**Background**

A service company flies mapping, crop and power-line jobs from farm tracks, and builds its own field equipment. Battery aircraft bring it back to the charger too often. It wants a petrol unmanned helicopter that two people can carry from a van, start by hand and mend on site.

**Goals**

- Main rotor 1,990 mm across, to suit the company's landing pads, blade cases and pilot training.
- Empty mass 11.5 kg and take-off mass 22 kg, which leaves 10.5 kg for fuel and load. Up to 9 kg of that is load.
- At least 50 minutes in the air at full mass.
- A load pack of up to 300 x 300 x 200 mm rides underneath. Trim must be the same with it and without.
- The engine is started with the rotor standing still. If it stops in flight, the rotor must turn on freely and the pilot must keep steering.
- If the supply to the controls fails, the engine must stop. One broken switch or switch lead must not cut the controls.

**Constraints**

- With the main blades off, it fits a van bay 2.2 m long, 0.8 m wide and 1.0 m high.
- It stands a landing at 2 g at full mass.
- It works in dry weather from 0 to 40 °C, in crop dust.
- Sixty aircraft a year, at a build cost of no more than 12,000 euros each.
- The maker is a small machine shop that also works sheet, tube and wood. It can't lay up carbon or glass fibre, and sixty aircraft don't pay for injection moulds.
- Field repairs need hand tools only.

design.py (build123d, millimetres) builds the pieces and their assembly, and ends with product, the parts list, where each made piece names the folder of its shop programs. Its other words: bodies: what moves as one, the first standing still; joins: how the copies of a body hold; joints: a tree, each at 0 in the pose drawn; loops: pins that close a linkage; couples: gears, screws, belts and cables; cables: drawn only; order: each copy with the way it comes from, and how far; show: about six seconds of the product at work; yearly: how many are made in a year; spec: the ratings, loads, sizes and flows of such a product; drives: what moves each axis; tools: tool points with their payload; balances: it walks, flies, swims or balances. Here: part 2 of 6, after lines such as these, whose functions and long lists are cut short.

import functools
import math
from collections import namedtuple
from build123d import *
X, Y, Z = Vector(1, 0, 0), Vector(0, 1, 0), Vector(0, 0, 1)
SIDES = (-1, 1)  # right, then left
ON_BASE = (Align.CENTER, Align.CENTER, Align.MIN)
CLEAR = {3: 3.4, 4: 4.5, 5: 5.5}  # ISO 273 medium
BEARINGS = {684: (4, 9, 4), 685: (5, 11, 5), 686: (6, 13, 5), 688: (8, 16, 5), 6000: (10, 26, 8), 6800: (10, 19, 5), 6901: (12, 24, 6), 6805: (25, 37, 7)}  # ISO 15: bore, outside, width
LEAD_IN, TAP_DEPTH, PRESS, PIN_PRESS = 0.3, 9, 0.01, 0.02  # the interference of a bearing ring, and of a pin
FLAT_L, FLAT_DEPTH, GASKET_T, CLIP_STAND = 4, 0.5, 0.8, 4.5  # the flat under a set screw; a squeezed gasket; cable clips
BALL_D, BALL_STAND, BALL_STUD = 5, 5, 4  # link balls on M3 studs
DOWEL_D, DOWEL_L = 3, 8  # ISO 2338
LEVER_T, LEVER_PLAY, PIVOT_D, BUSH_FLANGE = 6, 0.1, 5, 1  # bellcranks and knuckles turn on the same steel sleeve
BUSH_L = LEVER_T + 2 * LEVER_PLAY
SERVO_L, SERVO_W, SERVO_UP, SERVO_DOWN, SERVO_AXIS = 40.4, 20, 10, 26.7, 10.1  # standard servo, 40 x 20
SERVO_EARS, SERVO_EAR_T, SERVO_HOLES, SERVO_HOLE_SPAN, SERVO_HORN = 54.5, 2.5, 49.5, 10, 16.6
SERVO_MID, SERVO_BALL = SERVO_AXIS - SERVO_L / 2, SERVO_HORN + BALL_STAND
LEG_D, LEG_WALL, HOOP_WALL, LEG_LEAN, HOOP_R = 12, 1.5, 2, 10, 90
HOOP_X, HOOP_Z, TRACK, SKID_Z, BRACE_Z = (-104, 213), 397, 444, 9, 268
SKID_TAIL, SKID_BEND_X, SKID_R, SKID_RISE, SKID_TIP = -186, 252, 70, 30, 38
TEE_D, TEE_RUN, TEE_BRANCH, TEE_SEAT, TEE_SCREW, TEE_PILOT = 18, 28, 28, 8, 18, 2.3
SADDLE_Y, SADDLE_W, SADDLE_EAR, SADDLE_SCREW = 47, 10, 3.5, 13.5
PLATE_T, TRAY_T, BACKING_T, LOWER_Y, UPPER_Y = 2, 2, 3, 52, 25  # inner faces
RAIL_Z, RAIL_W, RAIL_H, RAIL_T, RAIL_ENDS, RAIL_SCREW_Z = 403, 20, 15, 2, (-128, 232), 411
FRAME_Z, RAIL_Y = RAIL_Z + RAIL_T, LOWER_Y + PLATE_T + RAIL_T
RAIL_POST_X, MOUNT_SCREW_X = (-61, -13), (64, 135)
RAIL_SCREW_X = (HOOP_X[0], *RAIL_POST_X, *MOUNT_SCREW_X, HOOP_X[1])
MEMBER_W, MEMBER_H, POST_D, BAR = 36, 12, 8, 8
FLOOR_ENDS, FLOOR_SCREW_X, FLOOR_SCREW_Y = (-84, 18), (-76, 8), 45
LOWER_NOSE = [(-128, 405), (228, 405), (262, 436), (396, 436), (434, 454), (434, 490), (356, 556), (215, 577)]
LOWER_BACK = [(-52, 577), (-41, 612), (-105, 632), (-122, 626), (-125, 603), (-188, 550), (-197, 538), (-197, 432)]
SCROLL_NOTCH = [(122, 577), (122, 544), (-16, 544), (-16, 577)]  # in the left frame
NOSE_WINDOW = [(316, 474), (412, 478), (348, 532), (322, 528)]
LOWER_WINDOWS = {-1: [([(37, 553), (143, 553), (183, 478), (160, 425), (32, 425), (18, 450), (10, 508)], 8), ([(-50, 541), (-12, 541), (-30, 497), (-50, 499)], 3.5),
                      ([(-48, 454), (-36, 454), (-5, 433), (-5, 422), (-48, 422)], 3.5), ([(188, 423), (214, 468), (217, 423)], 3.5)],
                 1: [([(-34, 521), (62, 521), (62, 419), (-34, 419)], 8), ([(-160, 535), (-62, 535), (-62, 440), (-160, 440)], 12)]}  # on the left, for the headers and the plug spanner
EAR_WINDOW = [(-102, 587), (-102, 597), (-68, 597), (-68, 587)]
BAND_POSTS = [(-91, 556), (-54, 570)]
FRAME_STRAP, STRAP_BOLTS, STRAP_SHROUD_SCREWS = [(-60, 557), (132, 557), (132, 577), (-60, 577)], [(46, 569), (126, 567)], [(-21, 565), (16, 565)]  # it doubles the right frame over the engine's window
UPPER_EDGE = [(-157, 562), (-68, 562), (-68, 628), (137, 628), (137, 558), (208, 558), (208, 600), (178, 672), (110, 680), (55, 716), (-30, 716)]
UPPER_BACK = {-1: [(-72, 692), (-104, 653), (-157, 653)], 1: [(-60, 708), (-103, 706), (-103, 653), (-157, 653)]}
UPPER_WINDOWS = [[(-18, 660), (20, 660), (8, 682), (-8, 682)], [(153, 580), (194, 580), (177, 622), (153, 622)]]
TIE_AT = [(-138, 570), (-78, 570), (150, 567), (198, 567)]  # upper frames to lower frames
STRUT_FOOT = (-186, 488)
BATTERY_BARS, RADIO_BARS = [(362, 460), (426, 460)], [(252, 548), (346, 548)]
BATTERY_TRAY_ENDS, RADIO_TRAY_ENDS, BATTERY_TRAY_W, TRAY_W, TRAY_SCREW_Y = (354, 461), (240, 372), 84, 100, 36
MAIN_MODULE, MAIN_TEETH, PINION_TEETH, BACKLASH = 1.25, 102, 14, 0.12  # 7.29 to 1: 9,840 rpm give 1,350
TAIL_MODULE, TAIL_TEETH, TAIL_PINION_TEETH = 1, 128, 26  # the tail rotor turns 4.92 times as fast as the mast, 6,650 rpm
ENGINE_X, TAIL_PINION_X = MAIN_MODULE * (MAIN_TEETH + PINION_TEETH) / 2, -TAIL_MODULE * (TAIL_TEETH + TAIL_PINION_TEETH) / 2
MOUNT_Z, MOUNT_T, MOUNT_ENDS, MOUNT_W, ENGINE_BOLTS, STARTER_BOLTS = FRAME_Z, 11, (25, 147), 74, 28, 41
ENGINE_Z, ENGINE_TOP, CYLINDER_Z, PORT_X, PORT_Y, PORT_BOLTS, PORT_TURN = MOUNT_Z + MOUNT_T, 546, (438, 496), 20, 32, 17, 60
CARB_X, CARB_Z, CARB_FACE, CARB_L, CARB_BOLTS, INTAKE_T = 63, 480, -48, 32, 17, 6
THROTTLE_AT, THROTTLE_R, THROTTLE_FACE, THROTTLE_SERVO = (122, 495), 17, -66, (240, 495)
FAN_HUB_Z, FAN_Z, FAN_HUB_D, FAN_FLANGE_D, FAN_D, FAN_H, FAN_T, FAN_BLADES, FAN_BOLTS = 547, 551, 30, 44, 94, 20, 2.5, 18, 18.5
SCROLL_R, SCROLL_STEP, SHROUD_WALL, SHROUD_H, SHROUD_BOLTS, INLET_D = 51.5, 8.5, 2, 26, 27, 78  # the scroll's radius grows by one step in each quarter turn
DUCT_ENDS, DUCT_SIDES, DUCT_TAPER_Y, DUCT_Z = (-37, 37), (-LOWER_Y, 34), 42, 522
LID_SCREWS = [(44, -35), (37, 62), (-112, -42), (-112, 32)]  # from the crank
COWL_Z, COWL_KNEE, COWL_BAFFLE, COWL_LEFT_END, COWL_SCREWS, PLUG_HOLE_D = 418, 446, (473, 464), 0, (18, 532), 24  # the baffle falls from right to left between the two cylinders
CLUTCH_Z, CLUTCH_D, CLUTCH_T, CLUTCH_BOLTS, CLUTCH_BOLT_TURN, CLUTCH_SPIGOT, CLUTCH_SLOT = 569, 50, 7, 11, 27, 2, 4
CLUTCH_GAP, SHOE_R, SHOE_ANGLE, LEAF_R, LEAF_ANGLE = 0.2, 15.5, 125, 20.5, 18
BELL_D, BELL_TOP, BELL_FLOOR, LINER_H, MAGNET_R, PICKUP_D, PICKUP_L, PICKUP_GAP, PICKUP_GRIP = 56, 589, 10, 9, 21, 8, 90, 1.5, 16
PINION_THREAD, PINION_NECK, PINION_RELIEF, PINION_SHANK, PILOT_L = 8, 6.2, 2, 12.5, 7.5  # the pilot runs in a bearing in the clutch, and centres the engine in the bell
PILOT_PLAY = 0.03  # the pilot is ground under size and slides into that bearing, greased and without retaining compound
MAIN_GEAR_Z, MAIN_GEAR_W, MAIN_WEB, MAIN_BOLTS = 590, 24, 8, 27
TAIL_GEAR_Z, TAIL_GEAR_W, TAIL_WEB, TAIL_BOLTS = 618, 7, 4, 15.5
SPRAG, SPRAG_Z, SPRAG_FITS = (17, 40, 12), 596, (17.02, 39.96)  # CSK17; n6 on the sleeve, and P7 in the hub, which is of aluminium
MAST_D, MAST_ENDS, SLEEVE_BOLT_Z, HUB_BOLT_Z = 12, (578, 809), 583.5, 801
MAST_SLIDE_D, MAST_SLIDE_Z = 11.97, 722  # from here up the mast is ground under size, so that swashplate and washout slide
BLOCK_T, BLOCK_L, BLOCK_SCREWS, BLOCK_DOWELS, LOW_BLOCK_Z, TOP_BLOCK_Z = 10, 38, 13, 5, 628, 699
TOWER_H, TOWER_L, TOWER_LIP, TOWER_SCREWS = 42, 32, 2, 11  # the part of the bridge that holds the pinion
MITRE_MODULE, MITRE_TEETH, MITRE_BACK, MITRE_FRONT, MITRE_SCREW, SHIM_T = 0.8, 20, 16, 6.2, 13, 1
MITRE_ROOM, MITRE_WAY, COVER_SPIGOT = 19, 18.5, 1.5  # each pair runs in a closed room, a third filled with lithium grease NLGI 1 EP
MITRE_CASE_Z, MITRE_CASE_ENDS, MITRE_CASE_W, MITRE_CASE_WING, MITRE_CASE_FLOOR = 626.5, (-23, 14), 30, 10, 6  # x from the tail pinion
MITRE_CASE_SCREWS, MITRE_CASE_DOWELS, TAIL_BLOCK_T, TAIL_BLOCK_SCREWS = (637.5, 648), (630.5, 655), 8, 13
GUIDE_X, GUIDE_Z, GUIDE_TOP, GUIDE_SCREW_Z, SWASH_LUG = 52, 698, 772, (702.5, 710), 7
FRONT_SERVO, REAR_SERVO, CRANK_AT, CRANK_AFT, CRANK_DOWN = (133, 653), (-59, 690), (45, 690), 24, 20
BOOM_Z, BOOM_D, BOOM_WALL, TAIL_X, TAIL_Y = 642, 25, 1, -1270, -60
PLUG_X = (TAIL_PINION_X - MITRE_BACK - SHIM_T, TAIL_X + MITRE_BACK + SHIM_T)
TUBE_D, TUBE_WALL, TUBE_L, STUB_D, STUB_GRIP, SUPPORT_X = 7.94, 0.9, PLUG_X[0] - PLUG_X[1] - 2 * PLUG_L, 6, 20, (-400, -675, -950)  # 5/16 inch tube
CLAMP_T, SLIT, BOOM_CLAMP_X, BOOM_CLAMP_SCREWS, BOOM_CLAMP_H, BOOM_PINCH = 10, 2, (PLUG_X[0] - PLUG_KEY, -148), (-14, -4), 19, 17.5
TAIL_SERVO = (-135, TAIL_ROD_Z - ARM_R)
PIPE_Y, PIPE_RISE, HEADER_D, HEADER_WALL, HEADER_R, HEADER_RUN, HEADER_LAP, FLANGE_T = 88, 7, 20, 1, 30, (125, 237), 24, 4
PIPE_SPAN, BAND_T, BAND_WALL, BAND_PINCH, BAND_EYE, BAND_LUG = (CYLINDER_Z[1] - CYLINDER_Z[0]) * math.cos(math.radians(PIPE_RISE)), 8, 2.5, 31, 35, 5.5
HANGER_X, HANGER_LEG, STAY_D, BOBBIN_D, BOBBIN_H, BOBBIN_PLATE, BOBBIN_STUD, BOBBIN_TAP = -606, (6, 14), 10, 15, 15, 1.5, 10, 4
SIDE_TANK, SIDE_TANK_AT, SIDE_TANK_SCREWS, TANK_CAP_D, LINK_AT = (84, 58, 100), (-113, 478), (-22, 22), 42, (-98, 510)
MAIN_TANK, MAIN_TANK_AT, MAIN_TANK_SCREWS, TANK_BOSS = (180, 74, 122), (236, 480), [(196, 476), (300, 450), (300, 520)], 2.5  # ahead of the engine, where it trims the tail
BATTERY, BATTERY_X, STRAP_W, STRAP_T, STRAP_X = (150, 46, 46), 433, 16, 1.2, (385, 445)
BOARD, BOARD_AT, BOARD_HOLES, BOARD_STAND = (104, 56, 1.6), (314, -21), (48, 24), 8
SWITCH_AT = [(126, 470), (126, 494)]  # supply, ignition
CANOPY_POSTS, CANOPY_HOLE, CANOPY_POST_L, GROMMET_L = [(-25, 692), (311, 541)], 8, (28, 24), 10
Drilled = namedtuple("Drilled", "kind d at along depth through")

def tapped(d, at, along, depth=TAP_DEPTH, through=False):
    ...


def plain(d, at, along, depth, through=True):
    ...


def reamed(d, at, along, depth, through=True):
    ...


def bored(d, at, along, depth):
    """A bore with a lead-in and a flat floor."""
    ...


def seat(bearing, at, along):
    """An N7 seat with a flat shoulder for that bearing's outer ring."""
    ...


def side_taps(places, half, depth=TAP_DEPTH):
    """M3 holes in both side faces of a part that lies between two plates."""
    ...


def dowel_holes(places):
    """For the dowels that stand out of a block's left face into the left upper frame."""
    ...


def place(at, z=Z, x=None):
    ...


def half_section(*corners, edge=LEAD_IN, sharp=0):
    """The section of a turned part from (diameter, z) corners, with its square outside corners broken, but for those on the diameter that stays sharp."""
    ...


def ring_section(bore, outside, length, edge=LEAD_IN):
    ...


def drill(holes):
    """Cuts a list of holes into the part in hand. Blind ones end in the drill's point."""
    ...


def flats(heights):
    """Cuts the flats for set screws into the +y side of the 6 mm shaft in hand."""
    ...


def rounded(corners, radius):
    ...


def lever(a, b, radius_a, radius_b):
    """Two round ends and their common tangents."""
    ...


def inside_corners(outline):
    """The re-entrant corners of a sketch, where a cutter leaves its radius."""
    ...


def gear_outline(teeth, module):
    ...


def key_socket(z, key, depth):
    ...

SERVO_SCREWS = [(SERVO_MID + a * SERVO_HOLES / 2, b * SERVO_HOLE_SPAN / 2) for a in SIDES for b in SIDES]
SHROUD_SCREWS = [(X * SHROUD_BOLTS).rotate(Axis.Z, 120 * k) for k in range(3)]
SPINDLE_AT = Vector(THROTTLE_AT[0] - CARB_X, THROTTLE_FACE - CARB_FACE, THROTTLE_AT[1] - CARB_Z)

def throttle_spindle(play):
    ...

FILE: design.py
def make_carburettor():
    with BuildPart() as carb:  # its flange lies on y = 0
        with BuildSketch(Plane.XZ):
            RectangleRounded(2 * CARB_BOLTS + 10, 32, 5)
        extrude(amount=CARB_L)
        with Locations((0, -CARB_L / 2, -19), (0, -CARB_L / 2, 18)):  # diaphragm covers
            Cylinder(14, 6)
        with Locations((SPINDLE_AT.X / 2 + 12, -7, 6)):  # throttle housing
            Box(SPINDLE_AT.X - 10, 13, 16)
        with Locations(place(SPINDLE_AT + Y * (BALL_STUD + 0.2), Y)):
            Cylinder(7, 13, align=ON_BASE)
        with Locations(place((34, -13, 2), -Y)):  # fuel nipple
            Cylinder(2, 10, align=ON_BASE)
        add(throttle_spindle(0.1), mode=Mode.SUBTRACT)
        drill([plain(16, (0, 0, 0), -Y, CARB_L), *(plain(CLEAR[4], X * (s * CARB_BOLTS), -Y, CARB_L) for s in SIDES)])
    return carb.part


def make_throttle_lever():
    with BuildPart() as arm:
        add(throttle_spindle(0))
        with BuildSketch(Plane(SPINDLE_AT, X, -Y)):
            add(lever((0, 0), (0, THROTTLE_R), 5, 3.5))
            with Locations((0, THROTTLE_R)):
                Circle(1.5, mode=Mode.SUBTRACT)
        extrude(amount=-BALL_STUD)
    return arm.part


SIDE_TANK_HOLES = [tapped(3, (x, SIDE_TANK[1] / 2, 0), -Y, 7) for x in SIDE_TANK_SCREWS]
MAIN_TANK_Y = LOWER_Y - TANK_BOSS - MAIN_TANK[1] / 2  # it lies against the left frame; the throttle servo and the leads pass on its right
MAIN_TANK_HOLES = [tapped(3, (x - MAIN_TANK_AT[0], s * (MAIN_TANK[1] / 2 + TANK_BOSS), z - MAIN_TANK_AT[1]), -s * Y, 9) for s in SIDES for x, z in MAIN_TANK_SCREWS]
FEED_NIPPLE, FILL_NIPPLE = Vector(SIDE_TANK[0] / 2, -1, 6), Vector(26, 6, SIDE_TANK[2] / 2)
LINK_NIPPLE = Vector(LINK_AT[0] - SIDE_TANK_AT[0], SIDE_TANK[1] / 2, LINK_AT[1] - SIDE_TANK_AT[1])  # through the frame
MAIN_LINK_NIPPLE, MAIN_VENT_NIPPLE = Vector(-MAIN_TANK[0] / 2, -20, -43), Vector(-62, 0, MAIN_TANK[2] / 2)


def tank_body(size, wall):
    box = Box(*(v - 2 * wall for v in size), mode=Mode.PRIVATE)
    return box.fillet(12 - wall, box.edges())


def nipple(at, along):
    return place(at, along) * Solid.revolve(half_section((2, -2), (9, -2), (9, 3), (4, 3), (4, 10), (2, 10), edge=0), 360, Axis.Z)


def make_side_tank():
    with BuildPart() as tank:
        add(tank_body(SIDE_TANK, 0))
        add(tank_body(SIDE_TANK, 1.5), mode=Mode.SUBTRACT)
        with Locations(*[place(h.at, h.along) for h in SIDE_TANK_HOLES]):  # moulded-in inserts
            Cylinder(5, 11, align=ON_BASE)
        with Locations(place((0, -SIDE_TANK[1] / 2, 4), -Y)):
            Cylinder(TANK_CAP_D / 2 - 3, 6, align=ON_BASE)
            Cylinder(TANK_CAP_D / 2 - 5, 14, mode=Mode.SUBTRACT)
        ports = [(FEED_NIPPLE, X), (LINK_NIPPLE, Y), (FILL_NIPPLE, Z)]
        drill([*SIDE_TANK_HOLES, *(plain(2, at, -along, 2) for at, along in ports)])
        add([nipple(*port) for port in ports])
    return tank.part


def make_tank_cap():
    with BuildPart() as cap:
        revolve(half_section((TANK_CAP_D - 6, 0), (TANK_CAP_D, 0), (TANK_CAP_D, 8), (0, 8), (0, 6), (TANK_CAP_D - 6, 6), edge=0.8), Axis.Z)
    return cap.part


def make_fill_plug():
    with BuildPart() as plug:  # its barb is in the hose, under z = 0
        revolve(half_section((0, -8), (2, -8), (3.2, -5), (2.6, -5), (2.6, 0), (5.5, 0), (5.5, 3), (0, 3), edge=0), Axis.Z)
    return plug.part


def make_main_tank():
    with BuildPart() as tank:
        add(tank_body(MAIN_TANK, 0))
        add(tank_body(MAIN_TANK, 1.5), mode=Mode.SUBTRACT)
        with Locations(*[place(h.at, h.along) for h in MAIN_TANK_HOLES]):
            Cylinder(6, 14, align=ON_BASE)
        ports = [(MAIN_LINK_NIPPLE, -X), (MAIN_VENT_NIPPLE, Z)]
        drill([*MAIN_TANK_HOLES, *(plain(2, at, -along, 2) for at, along in ports)])
        add([nipple(*port) for port in ports])
    return tank.part


@functools.cache
def make_case(size):
    """The battery, the flight controller, the receiver and the gel pads."""
    with BuildPart() as case:
        Box(*size, align=ON_BASE)
        fillet(case.edges().filter_by(Axis.X), min(size) / 8)
    return case.part


@functools.cache
def make_battery_strap():
    with BuildPart() as strap:
        with BuildSketch(Plane.YZ):
            RectangleRounded(BATTERY[1] + 2 * STRAP_T, BATTERY[2] + TRAY_T + 2 * STRAP_T, STRAP_T + 0.1)
            Rectangle(BATTERY[1], BATTERY[2] + TRAY_T, mode=Mode.SUBTRACT)
        extrude(amount=STRAP_W / 2, both=True)
    return strap.part


@functools.cache
def make_toggle_switch():
    with BuildPart() as switch:
        revolve(half_section((0, -3), (6, -3), (6, 5), (2.7, 5), (3.3, 13.5), (2, 14.7), (0, 14.7), edge=0), Axis.Z)
        with Locations((0, 0, -8)):
            Box(13, 8, 10)
        with Locations((0, 0, -15.5)), GridLocations(4.7, 0, 3, 1):
            Box(0.8, 0.8, 5.2)
    return switch.part


def make_switch_nut():
    with BuildPart() as nut:
        add(key_socket(2, 8, 2))
        Cylinder(3, 2, align=ON_BASE, mode=Mode.SUBTRACT)
    return nut.part


def make_speed_pickup():
    with BuildPart() as pickup:
        revolve(ring_section(0, PICKUP_D, PICKUP_L), Axis.Z)
    return pickup.part


@functools.cache
def make_cable_clip():
    with BuildPart() as clip:  # the lead runs along x
        Box(12, 10, 1.2, align=ON_BASE)
        with BuildSketch(Plane.YZ):
            RectangleRounded(6, CLIP_STAND + 3, 1, align=(Align.CENTER, Align.MIN))
            with Locations((0, CLIP_STAND)):
                Circle(1.7, mode=Mode.SUBTRACT)
        extrude(amount=2, both=True)
    return clip.part


# ================ Landing gear
LEAN = math.radians(LEG_LEAN)
LEG_L = (HOOP_Z - HOOP_R * (1 - math.sin(LEAN)) - SKID_Z) / math.cos(LEAN)  # from the end of the bend to the skid's axis
HOOP_HALF = TRACK / 2 - LEG_L * math.sin(LEAN) - HOOP_R * math.cos(LEAN)
BRACE_UP, BRACE_L = (BRACE_Z - SKID_Z) / math.cos(LEAN), HOOP_X[1] - HOOP_X[0] - 2 * TEE_SEAT


def leg_up(side):
    return Vector(0, -side * math.sin(LEAN), math.cos(LEAN))


def leg_out(side):
    return Vector(0, side * math.cos(LEAN), math.sin(LEAN))


def on_leg(side, up):
    return Vector(0, side * TRACK / 2, SKID_Z) + leg_up(side) * up


HOOP_HOLES = [plain(TEE_PILOT, on_leg(s, up) - Z * HOOP_Z + leg_out(s) * (LEG_D / 2), -leg_out(s), LEG_D) for s in SIDES for up in (TEE_SCREW, BRACE_UP)]
SKID_HOLES = [plain(TEE_PILOT, (x, 0, LEG_D / 2), -Z, LEG_D) for x in HOOP_X]
BRACE_HOLES = [plain(TEE_PILOT, (LEG_D / 2, 0, z), -X, LEG_D) for z in (TEE_SCREW - TEE_SEAT, BRACE_L - TEE_SCREW + TEE_SEAT)]


def tube_section(start, heading, d, wall):
    at = Plane(start, z_dir=heading)
    return Face(Wire.make_circle(d / 2, at), [Wire.make_circle(d / 2 - wall, at)])


def make_hoop():
    with BuildPart() as hoop:
        with BuildLine() as path:
            feet = [on_leg(s, TEE_SEAT) - Z * HOOP_Z for s in SIDES]
            knees = [on_leg(s, LEG_L) - Z * HOOP_Z for s in SIDES]
            Line(feet[0], knees[0])
            TangentArc(knees[0], Y * -HOOP_HALF, tangent=leg_up(-1))
            Line(Y * -HOOP_HALF, Y * HOOP_HALF)
            TangentArc(Y * HOOP_HALF, knees[1], tangent=Y)
            Line(knees[1], feet[1])
        sweep(tube_section(feet[0], leg_up(-1), LEG_D, HOOP_WALL), path.wire())
        drill(HOOP_HOLES)
    return hoop.part


SKID_TOE = X.rotate(Axis.Z, SKID_RISE)
SKID_KNEE = Vector(SKID_BEND_X, SKID_R, 0) - (Y * SKID_R).rotate(Axis.Z, SKID_RISE)


def make_skid():
    with BuildPart() as skid:
        with BuildLine() as path:
            Line(X * SKID_TAIL, X * SKID_BEND_X)
            TangentArc(X * SKID_BEND_X, SKID_KNEE, tangent=X)
            Line(SKID_KNEE, SKID_KNEE + SKID_TOE * SKID_TIP)
        sweep(tube_section(X * SKID_TAIL, X, LEG_D, LEG_WALL), path.wire())
        drill(SKID_HOLES)
    return skid.part


def make_brace():
    with BuildPart() as brace:
        revolve(ring_section(LEG_D - 2 * LEG_WALL, LEG_D, BRACE_L, edge=0), Axis.Z)
        drill(BRACE_HOLES)
    return brace.part


def make_tee():
    with BuildPart() as tee:  # the run lies along x, the branch along y, the screws come from +z
        with BuildSketch(Plane.YZ):
            RectangleRounded(TEE_D, TEE_D, 7.5)
        extrude(amount=TEE_RUN / 2, both=True)
        with BuildSketch(Plane.XZ):
            RectangleRounded(TEE_D + 2, TEE_D, 7)
        extrude(amount=-TEE_BRANCH)
        drill([plain(LEG_D + 0.3, X * (TEE_RUN / 2), -X, TEE_RUN), plain(LEG_D + 0.3, Y * TEE_BRANCH, -Y, TEE_BRANCH - TEE_SEAT),
               *(plain(3.2, (0, y, TEE_D / 2), -Z, TEE_D / 2) for y in (0, TEE_SCREW)), *(plain(TEE_PILOT, (0, y, 0), -Z, LEG_D / 2 + 1.2, False) for y in (0, TEE_SCREW))])
    return tee.part


SADDLE_TOP = LEG_D / 2 - 0.5  # the ears stand off the rail, so that the screws squeeze the tube
SADDLE_HOLES = [plain(CLEAR[3], (s * SADDLE_SCREW, SADDLE_TOP, SADDLE_W / 2), -Y, SADDLE_EAR) for s in SIDES]


def make_saddle():
    with BuildPart() as saddle:
        with BuildSketch() as outline:
            Circle(LEG_D / 2 + 3)
            Rectangle(LEG_D + 6, 12, align=(Align.CENTER, Align.MIN))
            with Locations((0, SADDLE_TOP - SADDLE_EAR)):
                Rectangle(2 * SADDLE_SCREW + 8, 12, align=(Align.CENTER, Align.MIN))
            fillet(inside_corners(outline), 1.6)
            with Locations((0, SADDLE_TOP)):
                Rectangle(60, 20, align=(Align.CENTER, Align.MIN), mode=Mode.SUBTRACT)
            with Locations((0, LEG_D / 2)):
                SlotCenterToCenter(LEG_D, LEG_D, rotation=90, mode=Mode.SUBTRACT)
        extrude(amount=SADDLE_W)
        drill(SADDLE_HOLES)
    return saddle.part


# ================ Chassis
def rail_holes(way):
    """A rail's corner lies on the x axis. The left one is turned end for end, so its holes run the other way."""
    return [*(plain(CLEAR[3], (way * x, 0, RAIL_SCREW_Z - RAIL_Z), Y, RAIL_T) for x in RAIL_SCREW_X),
            *(plain(CLEAR[3], (way * (x + s * SADDLE_SCREW), RAIL_Y - SADDLE_Y, 0), Z, RAIL_T) for x in HOOP_X for s in SIDES),
            *(plain(CLEAR[3], (way * x, RAIL_Y - FLOOR_SCREW_Y, 0), Z, RAIL_T) for x in FLOOR_SCREW_X)]


def rail(way):
    with BuildPart() as angle:
        with BuildSketch(Plane.YZ.offset(way * RAIL_ENDS[0])):
            Polygon((0, 0), (RAIL_W, 0), (RAIL_W, RAIL_T), (RAIL_T, RAIL_T), (RAIL_T, RAIL_H), (0, RAIL_H), align=None)
        extrude(amount=way * (RAIL_ENDS[1] - RAIL_ENDS[0]))
        drill(rail_holes(way))
    return angle.part


def make_right_rail():
    return rail(1)


def make_left_rail():
    return rail(-1)


def servo_cutout(at, way):
    """The window and the four holes of a servo whose output is at that point and whose lead leaves along way (1 or -1)."""
    with BuildSketch(mode=Mode.PRIVATE) as cutout:
        with Locations((at[0] + way * SERVO_MID, at[1])):
            RectangleRounded(SERVO_L + 0.5, SERVO_W + 0.5, 2.1)
        with Locations(*[(at[0] + way * x, at[1] + y) for x, y in SERVO_SCREWS]):
            Circle(CLEAR[3] / 2)
    return cutout.sketch


SIDE_TANK_AT_FRAME = [(SIDE_TANK_AT[0] + x, SIDE_TANK_AT[1]) for x in SIDE_TANK_SCREWS]
UPPER_SCREWS = {"mast block": [(s * BLOCK_SCREWS, TOP_BLOCK_Z + BLOCK_T / 2) for s in SIDES],
                "bridge": [p for s in SIDES for p in ((s * BLOCK_SCREWS, LOW_BLOCK_Z + BLOCK_T / 2), (ENGINE_X + s * TOWER_SCREWS, LOW_BLOCK_Z + TOWER_H / 2))],
                "mitre case": [(TAIL_PINION_X, z) for z in MITRE_CASE_SCREWS],
                "boom clamps": [(x, BOOM_Z + z) for x in BOOM_CLAMP_X for z in BOOM_CLAMP_SCREWS],
                "guide": [(GUIDE_X, z) for z in GUIDE_SCREW_Z]}
UPPER_DOWELS = {"mast block": [(s * BLOCK_DOWELS, TOP_BLOCK_Z + BLOCK_T / 2) for s in SIDES],
                "bridge": [(0, LOW_BLOCK_Z + BLOCK_T / 2), (ENGINE_X, LOW_BLOCK_Z + TOWER_H - BLOCK_T / 2)],
                "mitre case": [(TAIL_PINION_X, z) for z in MITRE_CASE_DOWELS]}
BLOCK_SCREW_AT, DOWEL_AT = ([p for places in table.values() for p in places] for table in (UPPER_SCREWS, UPPER_DOWELS))
DOWEL_FIT, STRAP_HOLES = DOWEL_D + 0.01, [BAND_POSTS[1], *STRAP_BOLTS, *STRAP_SHROUD_SCREWS]
FRAME_DATUM = Plane((0, -RAIL_Z, 0))


def lower_frame(side):
    with BuildPart() as frame:
        with BuildSketch(FRAME_DATUM):
            add(rounded(LOWER_NOSE + SCROLL_NOTCH * (side > 0) + LOWER_BACK, 5))
            add([rounded(*window) for window in [*LOWER_WINDOWS[side], (EAR_WINDOW, 3.5), (NOSE_WINDOW, 6)]], mode=Mode.SUBTRACT)
            with Locations(*[(x, RAIL_SCREW_Z) for x in RAIL_SCREW_X], *TIE_AT, STRUT_FOOT, *BAND_POSTS, *BATTERY_BARS, *RADIO_BARS, *MAIN_TANK_SCREWS, CANOPY_POSTS[1]):
                Circle(CLEAR[3] / 2, mode=Mode.SUBTRACT)
            if side < 0:
                add(servo_cutout(THROTTLE_SERVO, 1), mode=Mode.SUBTRACT)
                with Locations(*SIDE_TANK_AT_FRAME, *STRAP_BOLTS, *STRAP_SHROUD_SCREWS):
                    Circle(CLEAR[3] / 2, mode=Mode.SUBTRACT)
                with Locations(LINK_AT):
                    Circle(6, mode=Mode.SUBTRACT)
            else:
                with Locations(*SWITCH_AT):
                    Circle(3.1, mode=Mode.SUBTRACT)
        extrude(amount=PLATE_T)
    return frame.part


def make_frame_strap():
    with BuildPart() as strap:
        with BuildSketch(FRAME_DATUM):
            add(rounded(FRAME_STRAP, 4))
            with Locations(*STRAP_HOLES):
                Circle(CLEAR[3] / 2, mode=Mode.SUBTRACT)
        extrude(amount=TRAY_T)
    return strap.part


def upper_frame(side):
    with BuildPart() as frame:
        with BuildSketch(FRAME_DATUM):
            add(rounded(UPPER_EDGE + UPPER_BACK[side], 4))
            add([rounded(w, 4) for w in UPPER_WINDOWS], mode=Mode.SUBTRACT)
            with Locations(*BLOCK_SCREW_AT, *TIE_AT, CRANK_AT, CANOPY_POSTS[0]):
                Circle(CLEAR[3] / 2, mode=Mode.SUBTRACT)
            if side > 0:
                with Locations(*DOWEL_AT):
                    Circle(DOWEL_FIT / 2, mode=Mode.SUBTRACT)
            add([servo_cutout(FRONT_SERVO, -1), servo_cutout(TAIL_SERVO, -1) if side < 0 else servo_cutout(REAR_SERVO, 1)], mode=Mode.SUBTRACT)
        extrude(amount=PLATE_T)
    return frame.part


def make_right_lower_frame():
    return lower_frame(-1)


def make_left_lower_frame():
    return lower_frame(1)


def make_right_upper_frame():
    return upper_frame(-1)


def make_left_upper_frame():
    return upper_frame(1)


def tray(ends, width, holes, windows=()):
    with BuildPart() as plate:
        with BuildSketch():
            with Locations((sum(ends) / 2, 0)):
                RectangleRounded(ends[1] - ends[0], width, 4)
            with Locations(*holes):
                Circle(CLEAR[3] / 2, mode=Mode.SUBTRACT)
            for at, length, across in windows:
                with Locations(at):
                    SlotOverall(length, across, mode=Mode.SUBTRACT)
        extrude(amount=TRAY_T)
    return plate.part


FLOOR_SCREWS = [(x, s * FLOOR_SCREW_Y) for s in SIDES for x in FLOOR_SCREW_X]
BATTERY_TRAY_SCREWS, RADIO_TRAY_SCREWS = ([(x, s * TRAY_SCREW_Y) for x, _ in bars for s in SIDES] for bars in (BATTERY_BARS, RADIO_BARS))
BOARD_SCREWS = [(a * BOARD_HOLES[0], b * BOARD_HOLES[1]) for a in SIDES for b in SIDES]


def make_floor():
    return tray(FLOOR_ENDS, 2 * LOWER_Y - 0.4, FLOOR_SCREWS, [((-4, y), 26, 12) for y in (-18, 0, 18)])  # the slots let the cooling air out


def make_battery_tray():
    return tray(BATTERY_TRAY_ENDS, BATTERY_TRAY_W, BATTERY_TRAY_SCREWS, [((x, s * (BATTERY[1] / 2 + 2.5)), STRAP_W + 9, 5) for x in STRAP_X for s in SIDES])


def make_radio_tray():
    return tray(RADIO_TRAY_ENDS, TRAY_W, RADIO_TRAY_SCREWS + [(BOARD_AT[0] + x, BOARD_AT[1] + y) for x, y in BOARD_SCREWS])


def make_power_board():
    with BuildPart() as board:
        with BuildSketch():
            RectangleRounded(*BOARD[:2], 2)
            with Locations(*BOARD_SCREWS):
                Circle(1.6, mode=Mode.SUBTRACT)
        extrude(amount=BOARD[2])
    return board.part


def end_taps(length, d=3, depth=TAP_DEPTH):
    return [tapped(d, (0, 0, 0), Z, depth), tapped(d, (0, 0, length), -Z, depth)]


def post(d, length):
    with BuildPart() as bar:
        revolve(ring_section(0, d, length), Axis.Z)
        drill(end_taps(length))
    return bar.part


STAY_L = PIPE_Y - BAND_LUG - BOBBIN_H - HANGER_LEG[1]
STAY_HOLES = [tapped(5, (0, 0, 0), Z, 10), tapped(4, Z * STAY_L, -Z, BOBBIN_STUD + 1)]


def make_long_post():
    return post(POST_D, 2 * LOWER_Y)


def make_short_post():
    return post(POST_D, 2 * UPPER_Y)


def make_rear_canopy_post():
    return post(POST_D, CANOPY_POST_L[0])


def make_front_canopy_post():
    return post(POST_D, CANOPY_POST_L[1])


def make_pipe_stay():
    with BuildPart() as bar:
        revolve(ring_section(0, STAY_D, STAY_L), Axis.Z)
        drill(STAY_HOLES)
    return bar.part


def sleeve(bore, outside, length):
    with BuildPart() as bush:
        revolve(ring_section(bore, outside, length), Axis.Z)
    return bush.part


def make_frame_spacer():
    return sleeve(CLEAR[3], POST_D, LOWER_Y - UPPER_Y - PLATE_T)


TRAY_BAR_HOLES = [*side_taps([(0, 0)], LOWER_Y), *(tapped(3, (0, s * TRAY_SCREW_Y, BAR / 2), -Z, BAR, True) for s in SIDES)]


def make_tray_bar():
    with BuildPart() as bar:
        Box(BAR, 2 * LOWER_Y, BAR)
        drill(TRAY_BAR_HOLES)
    return bar.part


MEMBER_HOLES = [*side_taps([(0, RAIL_SCREW_Z - FRAME_Z)], LOWER_Y), *(tapped(3, (a * SADDLE_SCREW, b * SADDLE_Y, MEMBER_H), -Z, MEMBER_H, True) for a in SIDES for b in SIDES)]


def make_cross_member():
    with BuildPart() as member:
        with BuildSketch():
            RectangleRounded(MEMBER_W, 2 * LOWER_Y, 2)
            with GridLocations(0, 40, 1, 2):
                RectangleRounded(MEMBER_W - 14, 32, 6, mode=Mode.SUBTRACT)
        extrude(amount=MEMBER_H)
        drill(MEMBER_HOLES)
    return member.part


MOUNT_HOLES = [*side_taps([(x - ENGINE_X, RAIL_SCREW_Z - MOUNT_Z) for x in MOUNT_SCREW_X], LOWER_Y),
               *(plain(CLEAR[5], (a * ENGINE_BOLTS, b * ENGINE_BOLTS, MOUNT_T), -Z, MOUNT_T) for a in SIDES for b in SIDES),
               *(tapped(4, (s * STARTER_BOLTS, 0, MOUNT_T), -Z, MOUNT_T, True) for s in SIDES)]


def make_engine_mount():
    with BuildPart() as mount:
        with BuildSketch() as outline:
            with Locations((sum(MOUNT_ENDS) / 2 - ENGINE_X, 0)):
                RectangleRounded(MOUNT_ENDS[1] - MOUNT_ENDS[0], MOUNT_W, 0.5)
            with Locations(*[(x - ENGINE_X, 0) for x in MOUNT_SCREW_X]):
                RectangleRounded(12, 2 * LOWER_Y, 1)
            fillet(inside_corners(outline), 5.4)
            Circle(27, mode=Mode.SUBTRACT)
            with Locations((58, 0)):
                RectangleRounded(18, 52, 6, mode=Mode.SUBTRACT)  # the ignition leads pass here
        extrude(amount=MOUNT_T)
        drill(MOUNT_HOLES)
    return mount.part


BACKING_HOLES = [tapped(3, (0, s * SERVO_HOLE_SPAN / 2, BACKING_T), -Z, BACKING_T, True) for s in SIDES]


def make_servo_backing():
    with BuildPart() as plate:
        with BuildSketch():
            SlotCenterToCenter(SERVO_HOLE_SPAN + 2, 7.5, rotation=90)
        extrude(amount=BACKING_T)
        drill(BACKING_HOLES)
    return plate.part


# ================ Engine fittings, fan and clutch
INTAKE_HOLES = [plain(CLEAR[4], (s * CARB_BOLTS, 0, INTAKE_T), -Z, INTAKE_T) for s in SIDES]


def make_intake_flange():
    with BuildPart() as flange:
        revolve(half_section((16, 0), (44, 0), (44, INTAKE_T), (25, INTAKE_T), (25, 12), (20, 12), (20, 3), (16, 3)), Axis.Z)
        drill(INTAKE_HOLES)
    return flange.part


def make_trumpet():
    with BuildPart() as trumpet:
        with BuildSketch(Plane.XZ):
            with BuildLine():
                Polyline((8, 14), (8, 0), (9.7, 0), (10.04, 0.6), (10.04, 14))  # pressed into the flange
                TangentArc((10.04, 14), (20, 35), tangent=(0, 1))
                Polyline((20, 35), (20, 37), (19, 37))
                TangentArc((8, 14), (19, 37), tangent=(0, 1))
            make_face()
        revolve(axis=Axis.Z)
    return trumpet.part


FAN_SCREWS = [(X * FAN_BOLTS).rotate(Axis.Z, 45 + 90 * k) for k in range(4)]
CLUTCH_SCREWS = [(X * (s * CLUTCH_BOLTS)).rotate(Axis.Z, CLUTCH_BOLT_TURN) for s in SIDES]
FAN_HUB_HOLES = [tapped(10, (0, 0, 0), Z, 13.5), *(tapped(3, p, Z, FAN_Z - FAN_HUB_Z, True) for p in FAN_SCREWS), *(tapped(4, p + Z * (CLUTCH_Z - FAN_HUB_Z), -Z, 7) for p in CLUTCH_SCREWS)]
SPIGOT_BORE, SPIGOT_RECESS = 10.5, 1  # a ring of this bore touches only the outer ring of a 686 bearing


def make_fan_hub():
    flange, top, spigot = FAN_Z - FAN_HUB_Z, CLUTCH_Z - FAN_HUB_Z, BEARINGS[686][1] - 0.03
    with BuildPart() as hub:
        revolve(half_section((0, 0), (FAN_FLANGE_D, 0), (FAN_FLANGE_D, flange), (FAN_HUB_D, flange), (FAN_HUB_D, top), (spigot, top), (spigot, top + CLUTCH_SPIGOT),
                             (SPIGOT_BORE, top + CLUTCH_SPIGOT), *[(d, top + CLUTCH_SPIGOT - SPIGOT_RECESS) for d in (SPIGOT_BORE, 0)], sharp=SPIGOT_BORE), Axis.Z)
        drill(FAN_HUB_HOLES)
    return hub.part


def make_fan():
    with BuildPart() as fan:  # it turns anticlockwise seen from above, and its blades lean forward
        revolve(ring_section(FAN_HUB_D + 0.4, FAN_D, FAN_T, edge=0), Axis.Z)
        with BuildSketch(Plane.XY.offset(FAN_T)):
            with PolarLocations(0, FAN_BLADES):
                SlotArc(Edge.make_three_point_arc((32, 0), (39, -1), (45.5, 2)), 1.8)
        extrude(amount=FAN_H - FAN_T)
        drill([plain(CLEAR[3], p, Z, FAN_T) for p in FAN_SCREWS])
    return fan.part


def shroud_outline(inset):
    """The scroll, from its tongue round the right, the front and the left, and the duct behind it."""
    r, step = SCROLL_R - inset, SCROLL_STEP
    back, front, right = DUCT_ENDS[0] - ENGINE_X + inset, DUCT_ENDS[1] - ENGINE_X - inset, DUCT_SIDES[0] + inset
    quarters = [(front, -math.sqrt(r ** 2 - front ** 2)), (0, -r), (r + step, step), (-step, r + 3 * step)]
    with BuildSketch(mode=Mode.PRIVATE) as outline:
        with BuildLine():
            for k in range(3):
                RadiusArc(quarters[k], quarters[k + 1], -r - k * step)
            Polyline(quarters[-1], (back, DUCT_TAPER_Y - inset), (back, right), (front, right), quarters[0])
        make_face()
        if not inset:
            with Locations(*LID_SCREWS):
                Circle(4)
            fillet(inside_corners(outline), 3)
    return outline.sketch


def duct_mouth(inset):
    with BuildSketch(mode=Mode.PRIVATE) as mouth:
        with Locations((sum(DUCT_ENDS) / 2 - ENGINE_X, sum(DUCT_SIDES) / 2)):
            Rectangle(DUCT_ENDS[1] - DUCT_ENDS[0] - 2 * inset, DUCT_SIDES[1] - DUCT_SIDES[0] - 2 * inset)
    return mouth.sketch


COWL_SCREW_AT = [Vector(DUCT_ENDS[0], s * COWL_SCREWS[0], COWL_SCREWS[1]) for s in SIDES]


def make_shroud():
    origin, drop = Vector(ENGINE_X, 0, ENGINE_TOP), ENGINE_TOP - DUCT_Z
    pilots = [*(plain(TEE_PILOT, p - origin, X, 10, False) for p in COWL_SCREW_AT), *(plain(TEE_PILOT, Vector(x, DUCT_SIDES[0], z) - origin, Y, 10, False) for x, z in STRAP_SHROUD_SCREWS)]
    with BuildPart() as shroud:
        extrude(shroud_outline(0), SHROUD_H, dir=Z)
        extrude(duct_mouth(0), drop, dir=-Z)
        extrude(Pos(0, 0, SHROUD_WALL) * shroud_outline(SHROUD_WALL), SHROUD_H, dir=Z, mode=Mode.SUBTRACT)
        extrude(Pos(0, 0, SHROUD_WALL) * duct_mouth(SHROUD_WALL), drop + SHROUD_WALL, dir=-Z, mode=Mode.SUBTRACT)
        with Locations(*[place(h.at, h.along) for h in pilots]):
            Cylinder(4, 12, align=ON_BASE)
        drill([plain(FAN_FLANGE_D + 2.4, (0, 0, 0), Z, SHROUD_WALL), *(plain(CLEAR[3], p, Z, SHROUD_WALL) for p in SHROUD_SCREWS), *pilots,
               *(plain(TEE_PILOT, (x, y, SHROUD_H), -Z, 10, False) for x, y in LID_SCREWS)])
    return shroud.part


def make_cowl():
    """Half the air goes down through the upper cylinder's fins and out to the left; the rest passes it in a channel on the right, and goes down through the lower one's."""
    wall, top, left, right = SHROUD_WALL, DUCT_Z - 0.3, DUCT_SIDES[1], DUCT_SIDES[0] + 0.5
    inner, shoulder, length = left - wall, COWL_KNEE - left - right, DUCT_ENDS[1] - DUCT_ENDS[0]
    back = Plane.YZ.shift_origin((0, 0, -RAIL_Z)).offset(DUCT_ENDS[0])
    with BuildPart() as cowl:
        with BuildSketch(back.offset(-wall)):
            Polygon((right, top), (right, shoulder), (-left, COWL_KNEE), (-left, COWL_Z), (left, COWL_Z), (left, top), align=None)
        extrude(amount=length + wall)
        with BuildSketch(back):  # the right channel and the lower room
            Polygon((right + wall, top), (right + wall, shoulder + 1), (-inner, COWL_KNEE + 1), (-inner, COWL_Z), (inner, COWL_Z), (inner, COWL_BAFFLE[1] - 1), (-inner - 1, COWL_BAFFLE[0] - 1), (-inner - 1, top), align=None)
        extrude(amount=length - wall, mode=Mode.SUBTRACT)
        with BuildSketch(back):  # the upper room, and the lower one's way onto its cylinder
            Polygon((1 - inner, top), (1 - inner, COWL_BAFFLE[0] + 1), (inner, COWL_BAFFLE[1] + 1), (inner, top), align=None)
            Polygon((-inner, COWL_Z), (inner, COWL_Z), (inner, COWL_BAFFLE[1] - 1), (-inner, COWL_BAFFLE[1] - 1), align=None)
        extrude(amount=length, mode=Mode.SUBTRACT)
        with BuildSketch(Plane.XZ.shift_origin((0, 0, -RAIL_Z)).offset(-left)):
            with Locations((COWL_LEFT_END, COWL_Z)):  # the exhaust ports
                Rectangle(length, top - COWL_Z, align=(Align.MIN, Align.MIN))
            with Locations(((DUCT_ENDS[0] + COWL_LEFT_END) / 2, COWL_BAFFLE[1] + 8)):  # the upper cylinder's air leaves here
                RectangleRounded(COWL_LEFT_END - DUCT_ENDS[0] - 8, 12, 3)
        extrude(amount=wall + 0.5, mode=Mode.SUBTRACT)
        with BuildSketch(back):  # the tab that the duct holds
            with Locations((0, DUCT_Z)):
                RectangleRounded(2 * COWL_SCREWS[0] + 14, 2 * (COWL_SCREWS[1] - DUCT_Z + 7), 5)
        extrude(amount=-wall)
        drill([*(plain(3.2, p - Z * RAIL_Z, -X, wall) for p in COWL_SCREW_AT), *(plain(PLUG_HOLE_D, (DUCT_ENDS[0], 0, z - RAIL_Z), -X, wall) for z in CYLINDER_Z)])
    return cowl.part


def make_shroud_lid():
    with BuildPart() as lid:
        with BuildSketch():
            add(shroud_outline(0))
            Circle(INLET_D / 2, mode=Mode.SUBTRACT)
            with Locations(*LID_SCREWS):
                Circle(CLEAR[3] / 2, mode=Mode.SUBTRACT)
        extrude(amount=TRAY_T)
    return lid.part


CLUTCH_HOLES = [reamed(BEARINGS[686][1] - PRESS, (0, 0, CLUTCH_T), -Z, CLUTCH_T), *(plain(CLEAR[4], p + Z * CLUTCH_T, -Z, CLUTCH_T) for p in CLUTCH_SCREWS)]

def make_clutch():
    """Two leading shoes, each on a leaf. They stand clear of the liner at idle, take it at about 4,200 rpm, and carry 7 N m at 9,840."""
    with BuildPart() as clutch:
        with BuildSketch():
            Circle(CLUTCH_D / 2 - CLUTCH_GAP)
            with PolarLocations(0, 2):
                SlotArc(Edge.make_circle(SHOE_R, start_angle=-SHOE_ANGLE, end_angle=0), CLUTCH_SLOT, mode=Mode.SUBTRACT)
                SlotArc(Edge.make_circle(LEAF_R, start_angle=-SHOE_ANGLE - LEAF_ANGLE, end_angle=-SHOE_ANGLE), CLUTCH_SLOT, mode=Mode.SUBTRACT)
                with Locations((SHOE_R + 6.5, 0)):
                    SlotCenterToCenter(13, CLUTCH_SLOT, mode=Mode.SUBTRACT)
                with Locations(Rot(0, 0, -SHOE_ANGLE) * Pos((SHOE_R + LEAF_R) / 2, 0)):
                    SlotCenterToCenter(LEAF_R - SHOE_R, CLUTCH_SLOT, mode=Mode.SUBTRACT)
        extrude(amount=CLUTCH_T)
        drill(CLUTCH_HOLES)
    return clutch.part


def make_clutch_liner():
    return sleeve(CLUTCH_D, CLUTCH_D + 2.9, LINER_H)


BELL_H = BELL_TOP - CLUTCH_Z
BELL_HOLES = [tapped(PINION_THREAD, (0, 0, BELL_H), -Z, BELL_FLOOR, True), *(plain(8, (X * 17).rotate(Axis.Z, 45 + 90 * k) + Z * BELL_H, -Z, BELL_FLOOR) for k in range(4)),
              *(Drilled("pocket", 4.1, Vector(0, s * MAGNET_R, BELL_H), -Z, 2, True) for s in SIDES)]


def make_clutch_bell():
    with BuildPart() as bell:
        revolve(half_section((CLUTCH_D + 3, 0), (BELL_D, 0), (BELL_D, BELL_H), (0, BELL_H), (0, BELL_H - BELL_FLOOR), (CLUTCH_D + 1, BELL_H - BELL_FLOOR), (CLUTCH_D + 1, LINER_H), (CLUTCH_D + 3, LINER_H)), Axis.Z)
        drill(BELL_HOLES)
    return bell.part


PINION_L = LOW_BLOCK_Z + TOWER_H - BELL_TOP
PINION_FACE, PINION_HOLES = MAIN_GEAR_Z + MAIN_GEAR_W - BELL_TOP, [tapped(5, (0, 0, PINION_L), -Z, 10.5)]
PINION_JOURNALS = [(BEARINGS[686][0] - PILOT_PLAY, -BELL_FLOOR - PILOT_L, -BELL_FLOOR), (BEARINGS[6000][0], LOW_BLOCK_Z + TOWER_LIP - BELL_TOP, PINION_L)]  # ground: diameter, from, to


def make_pinion():
    (pilot, tip, _), (journal, shoulder, top) = PINION_JOURNALS
    with BuildPart() as pinion:  # z = 0 is the face that the bell screws up to; the drive tightens it
        revolve(half_section((0, tip), (pilot - 1.6, tip), (pilot, tip + 0.8), (pilot, -BELL_FLOOR), (PINION_NECK - PILOT_PLAY, -BELL_FLOOR), (PINION_THREAD, 0.9 - BELL_FLOOR), (PINION_THREAD, -PINION_RELIEF),
                             (PINION_NECK, -PINION_RELIEF), (PINION_NECK, 0), (PINION_SHANK, 0), (PINION_SHANK, shoulder), (journal, shoulder), (journal, top), (0, top)), Axis.Z)
        extrude(gear_outline(PINION_TEETH, MAIN_MODULE), PINION_FACE, dir=Z)
        drill(PINION_HOLES)
    return pinion.part


# ================ Gears and mast
MAIN_GEAR_SCREWS, TAIL_GEAR_SCREWS = ([(X * r).rotate(Axis.Z, 30 + 60 * k) for k in range(6)] for r in (MAIN_BOLTS, TAIL_BOLTS))
GEAR_RIM, LIGHTENING_R, MAIN_GEAR_BORE, TAIL_GEAR_BORE = 112, 44, 46, 22


def gear_holes(screws, web):
    return [*(plain(CLEAR[3], p, Z, web) for p in screws), *(plain(16, (X * LIGHTENING_R).rotate(Axis.Z, 60 * k), Z, web) for k in range(6))]


def gear_blank(teeth, module, width, web, bore):
    tips = module * (teeth + 2) + 0.04
    return half_section((bore, 0), (tips, 0), (tips, width), (GEAR_RIM, width), (GEAR_RIM, web), (bore, web), edge=0)


def large_gear(teeth, module, width, web, bore, screws):
    with BuildPart() as gear:  # the web lies on z = 0
        revolve(gear_blank(teeth, module, width, web, bore), Axis.Z)
        extrude(gear_outline(teeth, module), width, dir=Z, mode=Mode.INTERSECT)
        drill(gear_holes(screws, web))
    return gear.part


def make_main_gear():
    return large_gear(MAIN_TEETH, MAIN_MODULE, MAIN_GEAR_W, MAIN_WEB, MAIN_GEAR_BORE, MAIN_GEAR_SCREWS)


def make_tail_gear():
    return large_gear(TAIL_TEETH, TAIL_MODULE, TAIL_GEAR_W, TAIL_WEB, TAIL_GEAR_BORE, TAIL_GEAR_SCREWS)


GEAR_HUB_HOLES = [tapped(3, p + Z * MAIN_WEB, Z, 5, True) for p in MAIN_GEAR_SCREWS]


def make_gear_hub():
    bore, floor = SPRAG_FITS[1], SPRAG_Z + SPRAG[2] - MAIN_GEAR_Z  # this fit and the sleeve's carry the rotor's torque, with retaining compound
    with BuildPart() as hub:
        revolve(half_section((bore, 0), (MAIN_GEAR_BORE - 0.05, 0), (MAIN_GEAR_BORE - 0.05, MAIN_WEB), (62, MAIN_WEB), (62, MAIN_WEB + 5), (46, MAIN_WEB + 5), (46, floor + 1.5), (36, floor + 1.5), (36, floor), (bore, floor)), Axis.Z)
        drill(GEAR_HUB_HOLES)
    return hub.part


SLEEVE_FLANGE, SLEEVE_FLANGE_T = TAIL_GEAR_Z + TAIL_WEB - MAST_ENDS[0], 4
SLEEVE_HOLES = [plain(4.1, (0, -SPRAG[0] / 2, SLEEVE_BOLT_Z - MAST_ENDS[0]), Y, SPRAG[0]), *(tapped(3, p + Z * SLEEVE_FLANGE, Z, SLEEVE_FLANGE_T, True) for p in TAIL_GEAR_SCREWS)]


def make_gear_sleeve():
    shoulder, rim, top = SPRAG_Z + SPRAG[2] - MAST_ENDS[0], SLEEVE_FLANGE + SLEEVE_FLANGE_T, LOW_BLOCK_Z - MAST_ENDS[0]
    bore = MAST_D + 0.04  # the sprag bearing closes it by 0.015
    with BuildPart() as body:
        revolve(half_section((bore, 0), (SPRAG_FITS[0], 0), (SPRAG_FITS[0], shoulder), (TAIL_GEAR_BORE - 0.05, shoulder), (TAIL_GEAR_BORE - 0.05, SLEEVE_FLANGE), (40, SLEEVE_FLANGE), (40, rim), (15.5, rim), (15.5, top), (bore, top)), Axis.Z)
        drill(SLEEVE_HOLES)
    return body.part


MAST_L, MAST_STEP = MAST_ENDS[1] - MAST_ENDS[0], MAST_SLIDE_Z - MAST_ENDS[0]
MAST_HOLES = [plain(4.1, (0, -MAST_D / 2, z - MAST_ENDS[0]), Y, MAST_D) for z in (SLEEVE_BOLT_Z, HUB_BOLT_Z)]
MAST_JOURNALS = [(MAST_D, 0, MAST_STEP), (MAST_SLIDE_D, MAST_STEP, MAST_L)]  # ground: diameter, from, to


def make_mast():
    with BuildPart() as mast:
        revolve(half_section((0, 0), *[(d, z) for d, *ends in MAST_JOURNALS for z in ends], (0, MAST_L), edge=0.5), Axis.Z)
        drill(MAST_HOLES)
    return mast.part


MAST_COLLAR_HOLES = [tapped(4, (s * 11, 0, 5), -s * X, 7, True) for s in SIDES]


def make_mast_collar():
    with BuildPart() as collar:
        revolve(half_section((MAST_D + 0.02, 0), (15.5, 0), (15.5, 1), (22, 1), (22, 9), (MAST_D + 0.02, 9)), Axis.Z)
        drill(MAST_COLLAR_HOLES)
    return collar.part


def frame_holes(block, x0, z0):
    """A block's threads and dowel holes, from its own origin."""
    screws, dowels = ([(x - x0, z - z0) for x, z in table[block]] for table in (UPPER_SCREWS, UPPER_DOWELS))
    return [*side_taps(screws, UPPER_Y), *dowel_holes(dowels)]


MAST_BLOCK_HOLES = [seat(6901, Z * BLOCK_T, -Z), *frame_holes("mast block", 0, TOP_BLOCK_Z)]
BRIDGE_HOLES = [seat(6901, (0, 0, 0), Z), seat(6000, (ENGINE_X, 0, TOWER_H), -Z)._replace(depth=TOWER_H - TOWER_LIP), tapped(PICKUP_D, (ENGINE_X + MAGNET_R, 0, TOWER_H), -Z, PICKUP_GRIP, True),
                plain(PICKUP_D + 0.5, (ENGINE_X + MAGNET_R, 0, 0), Z, TOWER_H - PICKUP_GRIP), *frame_holes("bridge", 0, LOW_BLOCK_Z)]


def make_mast_block():
    with BuildPart() as block:
        with BuildSketch():
            RectangleRounded(BLOCK_L, 2 * UPPER_Y, 2)
            Circle(10, mode=Mode.SUBTRACT)
        extrude(amount=BLOCK_T)
        drill(MAST_BLOCK_HOLES)
    return block.part


def make_pinion_spacer():
    return sleeve(10.1, 13, TOWER_H - TOWER_LIP - 2 * BEARINGS[6000][2])


def make_bridge():
    """The lower mast bearing and the pinion's two lie in one piece, so that the mesh doesn't depend on the frames."""
    tower = ENGINE_X - TOWER_L / 2
    with BuildPart() as bridge:
        with BuildSketch() as outline:
            with Locations((-BLOCK_L / 2, 0)):
                RectangleRounded(BLOCK_L / 2 + tower + TOWER_L, 2 * UPPER_Y, 2, align=(Align.MIN, Align.CENTER))
            add(lever((ENGINE_X, 0), (ENGINE_X + MAGNET_R, 0), TOWER_L / 2, 7.5))  # the pickup's boss
            fillet(inside_corners(outline), 5.4)
            Circle(10, mode=Mode.SUBTRACT)
            with Locations((ENGINE_X, 0)):
                Circle(11, mode=Mode.SUBTRACT)
            with Locations(((BLOCK_L / 2 + tower) / 2 - 1, 0)):
                RectangleRounded(32, 34, 6, mode=Mode.SUBTRACT)
        extrude(amount=TOWER_H)
        with Locations((tower, 0, BLOCK_T)):
            Box(2 * tower, 4 * UPPER_Y, TOWER_H, align=(Align.MAX, Align.CENTER, Align.MIN), mode=Mode.SUBTRACT)
        drill(BRIDGE_HOLES)
    return bridge.part


TAIL_BLOCK_Z, SOCKET_BORE = BOOM_Z + MITRE_BACK + SHIM_T, BOOM_D + 0.1
MITRE_CASE_H, MITRE_APEX = TAIL_BLOCK_Z - MITRE_CASE_Z, BOOM_Z - MITRE_CASE_Z
BOOM_MOUTH, GREASE_AT = Vector(MITRE_CASE_ENDS[0], 0, MITRE_APEX), Vector(MITRE_CASE_ENDS[1], 0, MITRE_APEX + MITRE_SCREW)
MITRE_CASE_BORES = [plain(SPIGOT_BORE, Z * MITRE_CASE_H, -Z, MITRE_CASE_H), bored(MITRE_ROOM, Z * MITRE_CASE_H, -Z, MITRE_CASE_H - MITRE_CASE_FLOOR), seat(686, Z * MITRE_CASE_FLOOR, -Z),
                    plain(MITRE_WAY, BOOM_MOUTH, X, -BOOM_MOUTH.X), bored(SOCKET_BORE, BOOM_MOUTH, X, PLUG_X[0] - TAIL_PINION_X - BOOM_MOUTH.X)]
MITRE_CASE_HOLES = [*(tapped(3, (0, s * TAIL_BLOCK_SCREWS, MITRE_CASE_H), -Z, 7) for s in SIDES), tapped(4, GREASE_AT, -X, GREASE_AT.X - MITRE_ROOM / 2 + 0.5, True), *frame_holes("mitre case", TAIL_PINION_X, MITRE_CASE_Z)]


def make_mitre_case():
    """It holds the tail pinion, and the boom's plug stops on its shoulder, so that one piece sets the mitre gears' mesh. Their set screw and their grease go in by the plugged hole."""
    with BuildPart() as case:
        with BuildSketch() as outline:
            with Locations((sum(MITRE_CASE_ENDS) / 2, 0)):
                RectangleRounded(MITRE_CASE_ENDS[1] - MITRE_CASE_ENDS[0], MITRE_CASE_W, 1)
            RectangleRounded(MITRE_CASE_WING, 2 * UPPER_Y, 1)
            fillet(inside_corners(outline), 5.4)
        extrude(amount=MITRE_CASE_H)
        drill([*MITRE_CASE_BORES, *MITRE_CASE_HOLES])
    return case.part


def cover_seat(face, along):
    """A 686 bearing's seat, through the spigot of a cover whose face is at that point."""
    return seat(686, Vector(face) - along * COVER_SPIGOT, along)._replace(depth=COVER_SPIGOT + BEARINGS[686][2])


def cover_spigot(face, out):
    return place(face, out) * Solid.make_cylinder((MITRE_ROOM - 0.04) / 2, COVER_SPIGOT)


TAIL_BLOCK_HOLES = [cover_seat((0, 0, 0), Z), Drilled("pocket", SPIGOT_BORE, Z * -COVER_SPIGOT, Z, COVER_SPIGOT + BEARINGS[686][2] + SPIGOT_RECESS, True),
                    *(plain(CLEAR[3], Y * (s * TAIL_BLOCK_SCREWS), Z, TAIL_BLOCK_T) for s in SIDES)]


def make_tail_pinion_block():
    with BuildPart() as block:  # the mitre case's lid
        with BuildSketch():
            add([lever((0, 0), (0, s * TAIL_BLOCK_SCREWS), MITRE_ROOM / 2 + 3, 4.5) for s in SIDES])
        extrude(amount=TAIL_BLOCK_T)
        add(cover_spigot((0, 0, 0), -Z))
        drill(TAIL_BLOCK_HOLES)
    return block.part


TAIL_PINION_Z, MITRE_SPACER_Z = TAIL_GEAR_Z - 0.4, MITRE_CASE_Z + MITRE_CASE_FLOOR
TAIL_PINION_FACE, TAIL_PINION_FLATS = TAIL_GEAR_W + 0.8, [BOOM_Z + MITRE_SCREW - TAIL_PINION_Z]
TAIL_JOURNALS = [(STUB_D, MITRE_SPACER_Z - BEARINGS[686][2] - TAIL_PINION_Z, TAIL_BLOCK_Z + BEARINGS[686][2] - TAIL_PINION_Z)]  # ground: diameter, from, to


def make_tail_pinion():
    (_, shoulder, top), = TAIL_JOURNALS
    with BuildPart() as pinion:
        revolve(half_section((0, 0), (8, 0), (8, shoulder), (STUB_D, shoulder), (STUB_D, top), (0, top), edge=0.2, sharp=8), Axis.Z)
        extrude(gear_outline(TAIL_PINION_TEETH, TAIL_MODULE), TAIL_PINION_FACE, dir=Z)
        flats(TAIL_PINION_FLATS)
    return pinion.part


def make_mitre_spacer():
    return sleeve(STUB_D + 0.1, 8, BOOM_Z + MITRE_FRONT - MITRE_SPACER_Z)


# ================ Swashplate and its drive
def make_pivot_bush():
    with BuildPart() as bush:  # clamped on z = 0 by its screw
        revolve(half_section((3.1, 0), (PIVOT_D - 0.02, 0), (PIVOT_D - 0.02, BUSH_L), (8, BUSH_L), (8, BUSH_L + BUSH_FLANGE), (3.1, BUSH_L + BUSH_FLANGE), edge=0.2), Axis.Z)
    return bush.part
